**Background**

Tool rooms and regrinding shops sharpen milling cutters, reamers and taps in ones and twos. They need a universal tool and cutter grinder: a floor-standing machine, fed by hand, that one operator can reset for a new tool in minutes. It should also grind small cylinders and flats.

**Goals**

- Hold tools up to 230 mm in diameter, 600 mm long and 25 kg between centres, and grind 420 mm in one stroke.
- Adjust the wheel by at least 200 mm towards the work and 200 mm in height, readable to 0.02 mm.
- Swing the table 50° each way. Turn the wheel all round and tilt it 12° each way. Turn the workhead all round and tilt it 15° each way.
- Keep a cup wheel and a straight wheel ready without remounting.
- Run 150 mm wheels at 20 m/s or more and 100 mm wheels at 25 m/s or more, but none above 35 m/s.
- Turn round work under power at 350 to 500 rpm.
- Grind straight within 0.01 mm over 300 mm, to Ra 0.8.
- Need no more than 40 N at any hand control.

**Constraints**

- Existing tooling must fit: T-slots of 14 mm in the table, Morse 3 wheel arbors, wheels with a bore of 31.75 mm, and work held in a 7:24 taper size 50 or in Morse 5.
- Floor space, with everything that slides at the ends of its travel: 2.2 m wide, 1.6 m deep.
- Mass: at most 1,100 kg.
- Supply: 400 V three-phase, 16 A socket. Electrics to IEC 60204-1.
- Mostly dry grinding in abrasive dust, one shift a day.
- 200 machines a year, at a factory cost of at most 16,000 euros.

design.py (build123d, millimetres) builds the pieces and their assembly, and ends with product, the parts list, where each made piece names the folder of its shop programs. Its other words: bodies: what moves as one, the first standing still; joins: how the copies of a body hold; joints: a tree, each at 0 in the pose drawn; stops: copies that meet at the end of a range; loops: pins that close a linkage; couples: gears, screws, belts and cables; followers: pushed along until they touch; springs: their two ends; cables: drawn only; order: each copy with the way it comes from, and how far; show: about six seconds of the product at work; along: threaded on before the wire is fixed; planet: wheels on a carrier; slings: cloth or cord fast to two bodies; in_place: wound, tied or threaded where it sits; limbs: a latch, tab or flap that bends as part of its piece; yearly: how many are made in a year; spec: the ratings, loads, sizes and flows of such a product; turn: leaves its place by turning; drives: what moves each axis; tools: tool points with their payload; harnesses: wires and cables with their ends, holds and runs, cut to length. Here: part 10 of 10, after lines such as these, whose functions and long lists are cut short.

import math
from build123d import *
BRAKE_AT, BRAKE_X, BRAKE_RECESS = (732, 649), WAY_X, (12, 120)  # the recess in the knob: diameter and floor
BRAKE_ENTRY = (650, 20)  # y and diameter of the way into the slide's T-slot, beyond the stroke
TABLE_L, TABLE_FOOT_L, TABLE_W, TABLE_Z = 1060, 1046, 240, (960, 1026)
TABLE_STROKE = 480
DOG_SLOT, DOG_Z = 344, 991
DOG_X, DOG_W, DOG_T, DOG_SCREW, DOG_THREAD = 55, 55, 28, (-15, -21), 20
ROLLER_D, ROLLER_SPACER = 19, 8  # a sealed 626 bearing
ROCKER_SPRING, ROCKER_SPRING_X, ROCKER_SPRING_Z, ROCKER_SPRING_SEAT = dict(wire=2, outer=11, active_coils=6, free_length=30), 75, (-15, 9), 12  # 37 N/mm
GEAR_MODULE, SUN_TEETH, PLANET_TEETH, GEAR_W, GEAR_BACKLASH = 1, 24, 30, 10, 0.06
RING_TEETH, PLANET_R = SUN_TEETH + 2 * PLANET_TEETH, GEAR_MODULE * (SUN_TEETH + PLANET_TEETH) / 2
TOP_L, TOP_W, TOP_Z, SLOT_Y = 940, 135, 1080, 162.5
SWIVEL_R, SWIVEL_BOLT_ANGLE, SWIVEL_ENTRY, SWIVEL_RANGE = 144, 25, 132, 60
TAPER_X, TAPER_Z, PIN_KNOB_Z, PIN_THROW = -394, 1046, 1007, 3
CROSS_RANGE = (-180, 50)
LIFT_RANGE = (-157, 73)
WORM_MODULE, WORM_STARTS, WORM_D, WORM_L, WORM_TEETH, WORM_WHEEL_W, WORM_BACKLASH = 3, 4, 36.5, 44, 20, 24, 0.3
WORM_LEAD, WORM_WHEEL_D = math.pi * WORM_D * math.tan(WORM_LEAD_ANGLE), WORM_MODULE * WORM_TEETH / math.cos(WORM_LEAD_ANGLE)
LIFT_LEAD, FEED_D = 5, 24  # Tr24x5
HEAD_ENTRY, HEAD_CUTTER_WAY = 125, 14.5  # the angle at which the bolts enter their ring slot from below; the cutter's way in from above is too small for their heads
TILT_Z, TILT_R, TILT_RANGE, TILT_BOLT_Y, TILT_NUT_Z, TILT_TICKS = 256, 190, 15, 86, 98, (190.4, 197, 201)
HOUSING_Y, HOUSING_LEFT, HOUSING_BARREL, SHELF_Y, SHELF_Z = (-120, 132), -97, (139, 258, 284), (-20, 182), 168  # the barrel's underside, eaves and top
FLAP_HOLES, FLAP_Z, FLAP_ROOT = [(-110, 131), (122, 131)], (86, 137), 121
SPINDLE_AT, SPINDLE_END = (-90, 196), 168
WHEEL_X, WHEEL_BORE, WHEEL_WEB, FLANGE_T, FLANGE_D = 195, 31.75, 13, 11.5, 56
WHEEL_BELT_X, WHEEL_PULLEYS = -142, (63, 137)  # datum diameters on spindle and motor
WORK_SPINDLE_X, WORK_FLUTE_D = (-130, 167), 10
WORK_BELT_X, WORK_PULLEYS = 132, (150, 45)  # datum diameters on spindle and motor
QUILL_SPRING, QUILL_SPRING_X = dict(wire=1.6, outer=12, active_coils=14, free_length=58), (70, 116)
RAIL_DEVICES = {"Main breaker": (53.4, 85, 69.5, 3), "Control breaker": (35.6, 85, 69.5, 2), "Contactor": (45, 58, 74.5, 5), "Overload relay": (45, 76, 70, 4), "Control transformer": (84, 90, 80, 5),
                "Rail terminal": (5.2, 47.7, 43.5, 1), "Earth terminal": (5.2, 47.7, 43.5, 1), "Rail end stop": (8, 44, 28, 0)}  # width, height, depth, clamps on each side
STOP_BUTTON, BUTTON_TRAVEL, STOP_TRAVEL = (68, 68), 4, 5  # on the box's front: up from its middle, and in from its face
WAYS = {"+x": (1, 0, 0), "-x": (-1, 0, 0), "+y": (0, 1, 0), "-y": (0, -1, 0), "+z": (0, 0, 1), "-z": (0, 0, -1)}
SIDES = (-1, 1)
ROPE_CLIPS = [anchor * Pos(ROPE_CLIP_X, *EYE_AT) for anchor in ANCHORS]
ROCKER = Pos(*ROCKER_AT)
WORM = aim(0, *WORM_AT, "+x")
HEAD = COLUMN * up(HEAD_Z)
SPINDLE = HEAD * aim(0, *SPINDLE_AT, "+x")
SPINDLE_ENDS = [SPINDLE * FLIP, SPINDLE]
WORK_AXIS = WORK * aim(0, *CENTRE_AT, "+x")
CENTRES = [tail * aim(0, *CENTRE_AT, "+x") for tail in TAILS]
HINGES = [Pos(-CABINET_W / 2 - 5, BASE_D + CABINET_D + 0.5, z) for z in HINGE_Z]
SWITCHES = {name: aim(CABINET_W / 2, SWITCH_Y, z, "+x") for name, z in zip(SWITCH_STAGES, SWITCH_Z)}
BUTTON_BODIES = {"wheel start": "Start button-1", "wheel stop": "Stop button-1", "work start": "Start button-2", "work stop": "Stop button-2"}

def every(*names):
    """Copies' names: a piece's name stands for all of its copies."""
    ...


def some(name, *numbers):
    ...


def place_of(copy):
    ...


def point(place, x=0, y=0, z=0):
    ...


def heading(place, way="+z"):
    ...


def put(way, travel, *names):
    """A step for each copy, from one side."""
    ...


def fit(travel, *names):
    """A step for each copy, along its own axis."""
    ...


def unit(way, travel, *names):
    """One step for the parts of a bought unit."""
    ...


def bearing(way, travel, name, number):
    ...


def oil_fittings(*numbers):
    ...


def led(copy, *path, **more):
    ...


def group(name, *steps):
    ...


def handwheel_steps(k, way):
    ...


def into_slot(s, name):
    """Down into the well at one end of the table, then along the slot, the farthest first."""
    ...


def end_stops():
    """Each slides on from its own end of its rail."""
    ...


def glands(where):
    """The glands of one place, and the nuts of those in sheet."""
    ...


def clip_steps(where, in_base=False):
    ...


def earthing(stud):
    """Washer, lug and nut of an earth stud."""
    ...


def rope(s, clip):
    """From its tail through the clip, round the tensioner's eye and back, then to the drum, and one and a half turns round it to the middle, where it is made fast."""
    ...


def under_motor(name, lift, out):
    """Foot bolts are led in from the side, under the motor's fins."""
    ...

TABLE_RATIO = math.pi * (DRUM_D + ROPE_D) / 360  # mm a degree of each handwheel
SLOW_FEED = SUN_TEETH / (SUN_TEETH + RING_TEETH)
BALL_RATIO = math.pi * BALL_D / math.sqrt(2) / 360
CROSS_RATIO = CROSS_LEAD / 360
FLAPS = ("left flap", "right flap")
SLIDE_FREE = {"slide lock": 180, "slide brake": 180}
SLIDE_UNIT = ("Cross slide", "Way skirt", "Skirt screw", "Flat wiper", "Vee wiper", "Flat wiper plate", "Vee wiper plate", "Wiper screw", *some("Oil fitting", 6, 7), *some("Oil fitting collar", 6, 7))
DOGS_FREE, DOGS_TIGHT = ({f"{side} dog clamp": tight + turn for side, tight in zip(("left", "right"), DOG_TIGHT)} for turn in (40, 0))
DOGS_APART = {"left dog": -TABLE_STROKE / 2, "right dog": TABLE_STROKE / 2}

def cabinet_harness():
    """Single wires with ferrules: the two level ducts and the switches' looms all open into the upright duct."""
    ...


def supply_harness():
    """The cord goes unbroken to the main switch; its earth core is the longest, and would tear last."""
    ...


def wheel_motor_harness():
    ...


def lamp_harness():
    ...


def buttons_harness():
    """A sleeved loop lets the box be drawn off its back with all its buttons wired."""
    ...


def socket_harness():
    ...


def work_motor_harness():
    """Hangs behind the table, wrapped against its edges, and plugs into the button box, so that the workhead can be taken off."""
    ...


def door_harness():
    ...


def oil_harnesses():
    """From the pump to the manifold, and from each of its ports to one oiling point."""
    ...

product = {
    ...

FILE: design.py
    "couples": [
        {"follows": "traverse shaft", "drive": "table", "ratio": 1 / TABLE_RATIO, "cable": True},
        # With the knob in, its dogs couple handwheel and shaft; pulled, it frees the handwheel, and the clutch rod's inner pin couples the carrier to the shaft instead.
        {"follows": "traverse wheel", "drive": "traverse shaft", "ratio": 1, "between": ["Traverse wheel-1", "Traverse knob-1"]},
        *[{"follows": f"planet {k}", "drive": "traverse wheel", "ratio": -SLOW_FEED * RING_TEETH / PLANET_TEETH, "between": [f"Planet gear-{k}", "Sun gear-1"], "planet": True} for k in (1, 2, 3)],
        {"follows": "planet carrier", "drive": "planet 1", "ratio": -PLANET_TEETH / RING_TEETH, "between": ["Ring gear-1", "Planet gear-1"], "planet": True},
        {"follows": "ball roll", "drive": "table", "ratio": 0.5 / BALL_RATIO, "between": ["Ball-5", "Table race-1"], "friction": True, "planet": True},
        {"follows": "ball cages", "drive": "ball roll", "ratio": BALL_RATIO, "between": ["Bed race-1", "Ball-5"], "friction": True, "planet": True},
        {"follows": "roller", "drive": "table", "ratio": 360 / math.pi / ROLLER_D, "between": ["Roller bearing outer ring-1", "Keep bar-1"], "friction": True},
        {"follows": "taper screw", "drive": "taper nut", "ratio": 360, "between": ["Taper screw-1", "Taper nut-1"]},
        {"follows": "cross handwheel", "drive": "cross feed", "ratio": 1 / CROSS_RATIO, "between": ["Cross screw-1", "Cross nut-1"]},
        {"follows": "lift screw", "drive": "lift", "ratio": 360 / LIFT_LEAD, "between": ["Lift screw-1", "Lift nut-1"]},
        {"follows": "lift handwheel", "drive": "lift screw", "ratio": WORM_TEETH / WORM_STARTS, "between": ["Worm-1", "Worm wheel-1"]},
        {"follows": "wheel motor", "drive": "wheel spindle", "between": ["Wheel motor pulley-1", "Spindle pulley-1"], "belt": "Wheel belt-1"},
        {"follows": "work motor", "drive": "work spindle", "between": ["Work motor pulley-1", "Work pulley-1"], "belt": "Work belt-1"},
    ],
    "loops": [{"between": ["taper pin", "pin knob"], "type": "slot", "along": WAYS["+x"], "at": [TAPER_X, SLOT_Y - 5, PIN_KNOB_Z - PIN_THROW], "axis": WAYS["+y"]}],
    "limbs": [{"name": name, "of": flap, "box": [[HOUSING_Y[0] - 5, FLAP_Z[0] - 5, -1], [HOUSING_Y[1] + 5, FLAP_ROOT, 3]], "at": point(place_of(flap), 0, FLAP_ROOT, 0.75),
               "axis": [0, -s, 0], "range": [0, 110]} for s, name, flap in zip(SIDES, FLAPS, every("Dust flap"))],  # the cradle's edge lifts them as the head tilts
    "followers": [
        {"joint": "clutch detent", "between": ["Ball plunger ball-1", "Traverse shaft-1"], "toward": -1},
        {"joint": "door switch", "between": ["Door switch plunger-1", "Cabinet door-1"], "toward": 1},
        {"joint": "rocker", "between": ["Roller bearing outer ring-1", "Keep bar-1"], "toward": -1},
        {"joint": "quill", "between": ["Quill-1", "Quill lever-1"], "toward": -1},
        *[{"joint": flap, "between": [flap, "Cradle-1"], "toward": -1} for flap in FLAPS],
    ],
    "springs": [
        {"copy": "Quill spring-1", "from": ["quill", point(CENTRES[1], z=QUILL_SPRING_X[0])], "to": ["right tailstock", point(CENTRES[1], z=QUILL_SPRING_X[1])]},
        {"copy": "Rocker spring-1", "from": ["frame", point(ROCKER, ROCKER_SPRING_X, 0, ROCKER_SPRING_Z[0])], "to": ["rocker", point(ROCKER, ROCKER_SPRING_X, 0, ROCKER_SPRING_Z[1])]},
    ],
    "slings": [["Bellows-1", "cross slide", "column"]],
    "drives": [  # at the spindles: 1.1 kW at 6090 rpm, and 0.12 kW at 420 rpm, less the belts' loss
        {"joint": "wheel spindle", "by": ["Wheel motor-1", "Wheel motor shaft-1"], "rated": 1.65, "peak": 3.6, "speed": round(6 * 2800 * WHEEL_PULLEYS[1] / WHEEL_PULLEYS[0]), "brake": False},
        {"joint": "work spindle", "by": ["Work motor-1", "Work motor shaft-1"], "rated": 2.6, "peak": 5.5, "speed": round(6 * 1400 * WORK_PULLEYS[1] / WORK_PULLEYS[0]), "brake": False},
    ],
    "tools": [
        {"on": "Swivel table-1", "at": [0, SLOT_Y, TOP_Z], "payload_kg": 30},
        {"on": "Wheel spindle-1", "at": point(SPINDLE, z=WHEEL_X), "payload_kg": 1},
        {"on": "Work spindle-1", "at": point(WORK_AXIS, z=WORK_SPINDLE_X[1]), "payload_kg": 10},
    ],

    # Supplies: mains 400 V three-phase with earth, 3.5 A, by the cord 4 x 1.5 to the main switch Q1 and breaker F1; 24 V 4 A from the fused control transformer T1, behind its breaker F2.
    # Wheel motor M1: contactor K1, reversing switch Q2, speed switch Q3, overload relay F3 (slow, 2.2 A) or F4 (fast, 2.8 A), terminals 6 to 12, torsion cable 7 x 1 through the slide.
    # Both cam switches come with their links fitted.
    # Work motor M2, 0.45 A: contactor K2, overload relay F5, terminals 13 to 16, cable 4 x 1 to the socket XS1 in the button box, plug XP1 and torsion cable 4 x 1 behind the table.
    # Coils, 24 V: door switch S7, emergency stop S5, stop button S2 or S4, start button S1 or S3 or the holding contact, overload relays, coil; terminals 17 to 24, cable 8 x 0.75.
    # The wheel's coil is also fed through both cam switches, so that it drops whenever one passes 0, and for the high speed through the key switch S6.
    # Every contact lies on the live side, and both coils end straight on the earthed return (IEC 60204-1, 9.4.3.1): an earth fault blows the transformer's fuse.
    # Lamp E1, 24 V 0.4 A: terminals 1 and 3, its own cable 2 x 1 through the slide. Terminals 1 and 2 are bridged for 24 V, and 3 to 5 for the return.
    # Earth: from the cord to the bar; from there to the base, the transformer, the return and the terminals' rail, whose earth terminals serve both motors and the button box; a bond to the door.
    # Rail terminals and the earth bar take one wire in a clamp; the clamps of contactors, relays, cam switches and buttons are made for two.
    "harnesses": [cabinet_harness(), supply_harness(), wheel_motor_harness(), lamp_harness(), buttons_harness(), socket_harness(), work_motor_harness(), door_harness(), *oil_harnesses()],
    "cables": [rope(s, clip) for s, clip in zip(SIDES, ROPE_CLIPS)],
    "order": [
        *put("+z", 30, "Foot pad"), *put("+z", 50, "Base"), *fit(20, "Levelling nut"), *fit(35, "Levelling screw"),
        # cross slide
        *led("Lock anvil-1", [0, 0, -300], [-60, 0, 0], [0, 340, 0], [150, 0, 0]),
        *led("Oil manifold-1", [0, 0, -330], [0, 210, 0], [330, 0, 0]), *fit(30, "Manifold screw"), *oil_fittings(1, 2, 3, 4),
        *group("cross slide", put("+z", 10, "Cross slide"), oil_fittings(6, 7), fit(60, "Flat wiper", "Vee wiper", "Flat wiper plate", "Vee wiper plate", "Wiper screw"),
               put("-x", 20, "Way skirt-1"), put("+x", 20, "Way skirt-2"), fit(15, "Skirt screw")),
        *led("@cross slide", [0, 300, 0], [0, 0, 300]),
        *led("Brake pin-1", [0, 0, -300], [0, -260, 0], [120, 0, 0], aside={copy: [0, BRAKE_AT[0] - BRAKE_ENTRY[0], 0] for copy in every(*SLIDE_UNIT)}),
        *fit(120, "Brake screw", "Lock pin", "Wing screw"),
        *group("nut post", put("+z", 10, "Nut post"), fit(60, "Cross nut", "Cross nut set screw"), oil_fittings(5)),
        *led("@nut post", [0, 0, -380], [0, 290, 0], [-250, 0, 0]), *fit(35, "Nut post screw"),
        *group("cross screw", put("-y", 10, "Cross screw"), bearing("-y", 130, "Feed", 4), put("-y", 130, "Cross spacer", "Feed housing-1"), bearing("-y", 100, "Feed", 1)),
        *put("-y", 440, "@cross screw"), *fit(25, *some("Feed housing screw", 1, 2, 3)), *handwheel_steps(1, "-y"),
        *fit(15, *glands("slide")),
        # column and lift
        *group("sleeve", put("+z", 10, "Column sleeve"), fit(30, "Column key", "Column key screw", "Key set screw")),
        *put("+z", 310, "@sleeve"), *fit(40, "Sleeve screw"), *put("+z", 30, "Bellows", "Bellows band"), *put("+z", 620, "Column"),
        *led("Lift arm-1", [0, 0, -60], [0, -130, 0], [400, 0, 0]), *fit(55, "Lift arm screw"),
        *group("lift housing", put("+z", 10, "Lift housing"), put("-z", 30, "Lift bush")),
        *group("lift screw", put("+z", 10, "Lift screw"), put("+x", 20, "Worm wheel key"), put("+z", 100, "Worm wheel", "@lift housing"),
               unit("+z", 30, "Thrust bearing housing washer", "Thrust bearing balls", "Thrust bearing shaft washer"), fit(20, "Lift lock nut")),
        *put("+z", 590, "@lift screw"), *fit(30, "Lift cap", "Lift cap screw"),
        *led("Lift nut-1", [0, 0, -215], [0, -130, 0], [250, 0, 0]), *fit(30, "Lift nut screw"), *put("-z", 20, "Lift stop"), *fit(30, "Lift stop lock washer", "Lift stop screw"),
        {"put": ["Oil fitting-8", "Oil fitting collar-8"], "path": [[0, -130, 0], [0, 0, -150], [250, 0, 0]]},
        *group("worm", put("+x", 10, "Worm shaft"), put("+x", 240, "Worm"), fit(40, "Worm pin"), put("+x", 180, "Worm spacer")),
        *led("@worm", [50, 0, 0], [560, 0, 0], lead=WORM_LEAD, at=point(WORM)),
        *fit(130, "Feed housing-2", "Feed housing-3"), *fit(25, *some("Feed housing screw", *range(4, 10))),
        *bearing("+x", 100, "Feed", 2), *bearing("-x", 100, "Feed", 3), *handwheel_steps(2, "+x"), *handwheel_steps(3, "-x"),
        *group("swivel plate", put("+z", 10, "Swivel plate"),
               [{"put": [bolt], "turn": {"at": point(HEAD), "axis": WAYS["+z"], "angle": HEAD_ENTRY - at}, "from": WAYS["-z"], "travel": 80} for at, bolt in zip((180, 0), every("Head bolt"))]),
        *put("+z", 40, "@swivel plate"), *fit(55, "Swivel plate screw"),
        # wheelhead
        *put("+z", 50, "Cradle"),
        *[step for k, s in enumerate(SIDES, 1) for copy in (f"Head washer-{k}", f"Head nut-{k}") for step in led(copy, [0, 0, 15], [60 * s, 0, 0])],
        *fit(10, "Tilt scale"), *put("+x", 10, "Head pointer"),
        *[{"put": [bolt], "turn": {"at": point(HEAD, z=TILT_Z), "axis": WAYS["-y"], "angle": 42}, "from": WAYS["+x"], "travel": 60} for bolt in every("Tilt bolt")],
        *fit(45, "Tilt stop"), *put("+z", 70, "Wheelhead housing"), *fit(10, "Tilt pointer"),
        *[step for k, s in enumerate(SIDES, 1) for copy, lift in ((f"Tilt washer-{k}", 15), (f"Tilt nut-{k}", 13)) for step in led(copy, [0, 0, lift], [0, 70 * s, 0])],
        *put("-x", 10, "Dust flap-1", "Flap strip-1"), *put("+x", 10, "Dust flap-2", "Flap strip-2"), *fit(15, "Flap screw"),
        *group("cartridge", put("+x", 10, "Wheel spindle"), bearing("-x", 320, "Spindle", 1), bearing("-x", 320, "Spindle", 2), put("-x", 320, "Spindle spacer", "Cartridge"),
               bearing("-x", 120, "Spindle", 3), bearing("-x", 120, "Spindle", 4), fit(90, "Spindle lock nut", "Nose cap", "Pulley cap"), fit(35, "Bearing cap screw")),
        *put("+x", 300, "@cartridge"), *fit(40, "Cartridge screw"),
        *group("wheel motor", put("+z", 10, "Wheel motor plate"), fit(40, "Belt lock nut-1", "Belt tension bolt"), unit("+z", 20, "Wheel motor", "Wheel motor terminals", "Wheel motor cowl", "Wheel motor shaft"),
               under_motor("Wheel motor bolt", 25.5, 30)),
        *put("+z", 140, "@wheel motor"), *fit(5, "Motor plate washer"), *under_motor("Motor plate bolt", 25.5, 30),
        *[step for k in (1, 2) for step in group(f"hood arm {k}", put("+z", 10, f"Hood arm-{k}"), fit(20, f"Hood rod-{k}"))],
        *put("+z", 60, "@hood arm 1", "@hood arm 2"), *fit(30, "Hood arm washer", "Hood arm screw"), *put("-x", 140, "Belt cover spacer", "Wheel belt back"),
        *put("+z", 20, "Spindle pulley key"), *put("-x", 60, "Spindle pulley", "Wheel motor pulley"), *fit(15, *some("Pulley set screw", 1, 2)),
        {"put": ["Wheel belt-1"], "in_place": "wound"}, *put("-x", 90, "Wheel belt cover"), *fit(95, "Belt cover screw", "Cup wheel arbor", "Wheel arbor"),
        *fit(150, "Draw screw lock washer", "Draw screw"), *fit(45, "Ejector screw", *some("Blotter", 1, 3), "Cup wheel", "Straight wheel", *some("Blotter", 2, 4), "Wheel flange", "Cup wheel nut", "Wheel nut"),
        *[step for k, side, way in ((1, "Left", "-x"), (2, "Right", "+x")) for step in (
            *group(f"{side} hood", put(way, 10, f"{side} hood band", f"{side} hood cheek"), put("+z", 10, f"Hood clamp-{k}")),
            *put(way, 80, f"@{side} hood"), *fit(25, f"Hood clamp screw-{k}"))],
        *unit("+z", 30, "Lamp post", "Lamp elbow", "Lamp tube", "Lamp wrist", "Lamp head", "Lamp joint cap", "Lamp barrel", "Lamp lens holder", "Lamp lens", "Lamp glass"),
        *fit(20, "Cable bracket", "Lamp screw"),
        # table
        *group("traverse shaft", put("-y", 10, "Traverse shaft"), put("-y", 100, "Clutch rod"), fit(40, "Clutch pin-1"), bearing("+y", 140, "Traverse", 2)),
        *group("traverse", put("-y", 10, "Traverse housing"), put("-y", 20, "Ring gear"), put("-y", 190, "@traverse shaft"), bearing("+y", 100, "Traverse", 1),
               put("+y", 100, "Bearing circlip", "Traverse seal"), put("+z", 20, "Drum key")),
        *group("drum", put("+z", 10, "Rope drum"), fit(25, "Rope ferrule", "Ferrule screw", "Drum set screw")),
        *put("+z", 110, "@drum"), *put("-y", 160, "@traverse"), *fit(45, "Traverse housing screw"),
        *[step for k in (1, 2, 3) for step in group(f"planet {k}", fit(15, f"Planet gear-{k}", f"Planet bush-{k}"))],
        *group("planets", fit(10, "Planet carrier"), put("-y", 15, "@planet 1", "@planet 2", "@planet 3"), fit(25, "Planet pin")),
        *group("traverse wheel", fit(30, "Sun gear", "Traverse wheel", "Traverse handle")),
        *fit(70, "Gear felt"), *fit(10, "Grease nipple"), *put("-y", 90, "@planets", "@traverse wheel", "Sun circlip", "Traverse knob"), *fit(40, "Clutch pin-2"), *unit("-x", 15, "Ball plunger body", "Ball plunger ball"),
        *fit(30, "Bed race", "Bed race screw", "Cage stop pin", "Table stop pin", "Ball cage", "Ball"),
        *group("rocker", put("+z", 10, "Rocker foot"), put("+z", 30, "Rocker spring", "Rocker"), fit(35, "Rocker pin", "Roller spacer"), bearing("-y", 15, "Roller", 1), fit(30, "Roller screw")),
        *put("+z", 60, "@rocker", "Rocker foot screw"),
        *group("table", put("+z", 10, "Table"), fit(30, "Table race", "Table race screw"), fit(40, "Pivot pin", "Taper pin"), fit(170, "Pin knob"), fit(20, "Keeper screw-1"),
               fit(15, "Oiler", "Race wiper", "Race wiper plate", "Race wiper screw"), put("-z", 15, "Table buffer"), put("-x", 20, "End cover-1"), put("+x", 20, "End cover-2"), fit(25, "End cover screw")),
        *put("+z", 40, "@table"), *put("-x", 1000, "Keep bar"), *fit(80, "Keep bar screw"), *put("-z", 30, "Rope anchor"), *fit(90, "Anchor screw"),
        *[step for k, s in enumerate(SIDES, 1) for step in (
            *group(f"tensioner {k}", fit(90, f"Rope tensioner-{k}", f"Tensioner nut-{3 * k - 2}")),
            *led(f"@tensioner {k}", [-75 * s, 0, 0], [0, 0, -40]), *fit(40, *some("Tensioner nut", 3 * k - 1, 3 * k)))],
        *put("-z", 40, "Rope clip"), *put("-y", 20, "Centre stop"), *fit(35, "Centre stop screw"),
        *[step for s, bolt in zip(SIDES, every("Dog bolt")) for step in led(bolt, [s * (DOG_SLOT - DOG_X), 0, 0], [0, -30, 0])],
        *put("-y", 60, "Dog"), *fit(80, "Dog screw"), *[step for k in (1, 2) for step in unit("-z", 15, f"Drag screw-{k}", f"Drag screw tip-{k}")], *fit(25, "Dog nut"),
        *[{"put": [bolt], "turn": {"at": [0, SLOT_Y, TABLE_Z[1]], "axis": WAYS["+z"], "angle": s * (SWIVEL_ENTRY - SWIVEL_BOLT_ANGLE)}, "from": WAYS["+z"], "travel": 30}
          for s, bolt in zip(SIDES, every("Swivel bolt"))],
        *group("swivel table", put("+z", 10, "Swivel table"), put("-z", 40, "Taper nut"), fit(190, "Taper screw"), fit(20, "Keeper screw-2")),
        *put("+z", 70, "@swivel table"), *fit(20, "Swivel washer", "Swivel nut"),
        # workhead and tailstocks
        *into_slot(-1, "Workhead nut"), *into_slot(1, "Tailstock bolt"),
        *group("workhead base", put("+z", 10, "Workhead base"), put("-z", 25, *some("Tenon", 1, 2), *some("Tenon screw", 1, 2))),
        *put("+z", 50, "@workhead base"), *fit(60, "Workhead washer", "Workhead bolt"),
        *group("workhead bracket", put("+z", 10, "Workhead bracket"), put("-z", 25, "Workhead ring")),
        *put("+z", 20, "@workhead bracket"), *fit(60, "Workhead swivel washer", "Workhead swivel screw"),
        *group("work spindle", put("+x", 10, "Work spindle"), bearing("+x", 270, "Work", 1), put("+x", 270, "Work spindle spacer", "Workhead body"), bearing("+x", 150, "Work", 2),
               led("Index ring key-1", [0, 0, 6], [130, 0, 0]), put("+x", 130, "Index ring", "Work lock nut"), fit(45, "Index pin"), unit("+x", 15, "Drag screw-3", "Drag screw tip-3")),
        *put("+y", 40, "@work spindle"), *fit(50, "Workhead tilt washer", "Workhead tilt screw"),
        *put("-y", 70, "Motor carrier"), *fit(30, "Motor carrier screw", "Motor carrier pin"),
        *group("work motor", put("+z", 10, "Work motor plate"), fit(40, "Belt lock nut-2", "Jack screw"), unit("+z", 20, "Work motor", "Work motor terminals", "Work motor cowl", "Work motor shaft"),
               under_motor("Work motor bolt", 16.5, 30)),
        *put("+z", 170, "@work motor"), *fit(35, "Pivot washer", "Pivot screw"), *put("+x", 90, "Work belt back"), *fit(45, "Work belt back screw"),
        *put("+z", 15, "Work pulley key"), *put("+x", 80, "Work pulley", "Nose nut", "Work motor pulley"), *fit(15, "Pulley set screw-3"),
        {"put": ["Work belt-1"], "in_place": "wound"}, *put("+x", 60, "Work belt cover"),
        *[step for screw in reversed(every("Work cover screw")) for step in led(screw, [-20, 0, 0], [0, 0, 130])],
        *group("left tailstock", put("+z", 10, "Left tailstock"), put("-z", 25, *some("Tenon", 3, 4), *some("Tenon screw", 3, 4)),
               put("-x", 120, "Fixed centre", "Centre cap"), fit(20, "Centre set screw")),
        *group("right tailstock", put("+z", 10, "Right tailstock"), put("-z", 25, *some("Tenon", 5, 6), *some("Tenon screw", 5, 6)),
               put("+x", 170, "Quill"), put("-z", 45, "Quill lever"), put("+y", 30, "Lever pin"), put("+x", 60, "Quill spring", "Quill cap"), fit(25, "Quill clamp screw")),
        *put("+z", 60, "@left tailstock", "@right tailstock"), *fit(15, "Tailstock nut"), *fit(25, "Edge clip", "Clip screw"),
        # electrics, oil and panels
        *group("cabinet", put("+y", 20, "Cabinet", "Cabinet rim"), put("-x", 10, "Hinge pin half"), fit(15, "Earth stud-1", *glands("cabinet"))),
        *group("mounting plate", put("+y", 10, "Mounting plate"), fit(10, "Plate nut"), put("+y", 120, "Terminal rail", "Rail", "Rail screw", *[name for name in RAIL_DEVICES if name != "Rail end stop"]),
               end_stops(), put("+y", 120, "Feed bridge", "Return bridge", "Wiring duct", "Earth bar", "Earth bar washer", "Earth bar screw")),
        *put("+y", 120, "@cabinet", "Plate spacer", "@mounting plate", "Cabinet screw", "Earth washer-1", "Earth lug-1", "Earth screw"), *clip_steps("cabinet"),
        *[step for name in SWITCHES for step in ({"put": every(f"{name} switch body", f"{name} switch terminals"), "path": [[-20, 0, 0], [0, 120, 0]]},
                                                 *unit("+x", 30, f"{name} switch plate", f"{name} switch knob"))],
        {"put": every("Door switch", "Door switch plunger"), "path": [[0, 0, 20], [0, 80, 0]]},
        *fit(15, "Switch screw", "Door switch screw", "Legend plate"), *put("+y", 120, "Riser duct", "Mains plug"),
        *fit(15, *glands("head"), *glands("motor")),
        *group("button box back", fit(15, "Button box back", "Box nut", *glands("box"))), *put("-x", 40, "@button box back"), *fit(20, "Button box back screw"),
        *unit("+x", 20, "Oil pump", "Pump plate", "Pump handle"), *clip_steps("sleeve", in_base=True), *clip_steps("base", in_base=True),
        *group("button box", put("-x", 10, "Button box"), fit(15, "Earth stud-3", "Tie mount", *earthing(3)), *[unit("-x", 25, f"Button barrel-{k}", copy) for k, copy in enumerate(BUTTON_BODIES.values(), 1)],
               unit("-x", 25, "Key switch barrel", "Key switch"), put("+x", 110, "Button nut", "Key switch nut", "Contact block", "Key switch contacts"),
               unit("-y", 25, "Emergency stop barrel", "Emergency stop"), *[led(copy, [0, 20, 0], [70, 0, 0]) for copy in every("Emergency stop nut", "Emergency stop contacts")],
               fit(20, "Work socket", "Work socket nut")),
        *put("-x", 30, "@button box"), *fit(12, "Button box screw"), *fit(20, "Work plug"), *clip_steps("workhead"),
        *fit(30, "Wheel motor lid", "Work motor lid"), *put("+y", 120, "Riser lid", "Duct lid"),
        *group("door", put("+y", 10, "Cabinet door"), put("-x", 10, "Hinge socket half"), fit(25, "Earth stud-2", "Door seal", *earthing(2)),
               unit("+y", 40, "Door lock", "Door lock plug"), put("-y", 30, "Door lock nut", "Door lock tongue", "Door lock screw")),
        *fit(15, *earthing(1)), {"put": ["@door"], "turn": {"at": point(HINGES[0]), "axis": WAYS["+z"], "angle": 90}, "path": [[0, 0, 28], [0, 60, 0]]},
        *put("+x", 20, "Side panel-2"), *put("-x", 20, "Side panel-1"), *fit(20, "Pump screw", "Panel screw", "Name plate", "Guard peg"), *fit(30, "Peg screw"),
    ],
    "show": [
        {"move": {"door latch": 90, "main switch": 90, "speed switch": -60, "reversing switch": 60, **DOGS_FREE, **SLIDE_FREE,
                  "lift": 60, "head tilt": 10, "head swivel": 25, "table swivel": 12, "workhead swivel": -20, "workhead tilt": -12}, "seconds": 1.2},
        {"light": True, "seconds": 0.2},
        {"move": {**DOGS_APART, "head tilt": 0, "head swivel": 0, "table swivel": 0, "workhead swivel": 0, "workhead tilt": 0, "right tailstock": 180}, "seconds": 1},
        {"move": {**DOGS_TIGHT, "wheel start": BUTTON_TRAVEL, "work start": BUTTON_TRAVEL}, "seconds": 0.2},
        {"move": {"wheel start": 0, "work start": 0, "table": -70, "lift": -102, "wheel spindle": 720, "work spindle": 180}, "seconds": 1},
        {"move": {"cross feed": -105, "wheel spindle": 1440, "work spindle": 360}, "seconds": 0.8},
        {"move": {"table": -160, "wheel spindle": 2160, "work spindle": 540}, "seconds": 0.7},
        {"move": {"table": -70, "wheel spindle": 2880, "work spindle": 720}, "seconds": 0.7},
        {"move": {"cross feed": 0, "lift": 0, "wheel spindle": 3600, "work spindle": 900}, "seconds": 0.8},
        {"move": {"table": 230}, "seconds": 1},
    ],
    "spec": {
        "size": [1460, 1190, 1745],
        "grams": 940000,
        "volts": 400, "watts": 1320,
        "mates": [
            ["Swivel table-1", "T-slot 14"],
            *[["Wheel spindle-1", "MT3 socket", point(end, z=SPINDLE_END), heading(end)] for end in SPINDLE_ENDS],
            *[[arbor, "MT3 shank"] for arbor in every("Cup wheel arbor", "Wheel arbor")],
            ["Work spindle-1", "MT5 socket", point(WORK_AXIS, z=WORK_SPINDLE_X[1]), WAYS["+x"]],
            ["Work spindle-1", "SK50 spindle", point(WORK_AXIS, z=WORK_SPINDLE_X[0]), WAYS["-x"]],
        ],
        "work": [
            {"drive": "traverse wheel", "by": "hand", "out": "table", "travel": TABLE_STROKE, "newtons": 40},
            {"drive": "cross handwheel", "by": "hand", "out": "cross feed", "travel": CROSS_RANGE[1] - CROSS_RANGE[0], "newtons": 100},
            {"drive": "lift handwheel", "by": "hand", "out": "lift", "travel": LIFT_RANGE[1] - LIFT_RANGE[0], "newtons": 100},
        ],
        "loads": [{"on": "Swivel table-1", "newtons": 300}, {"on": "Straight wheel-1", "newtons": 100, "way": WAYS["+y"]}],
    },
}
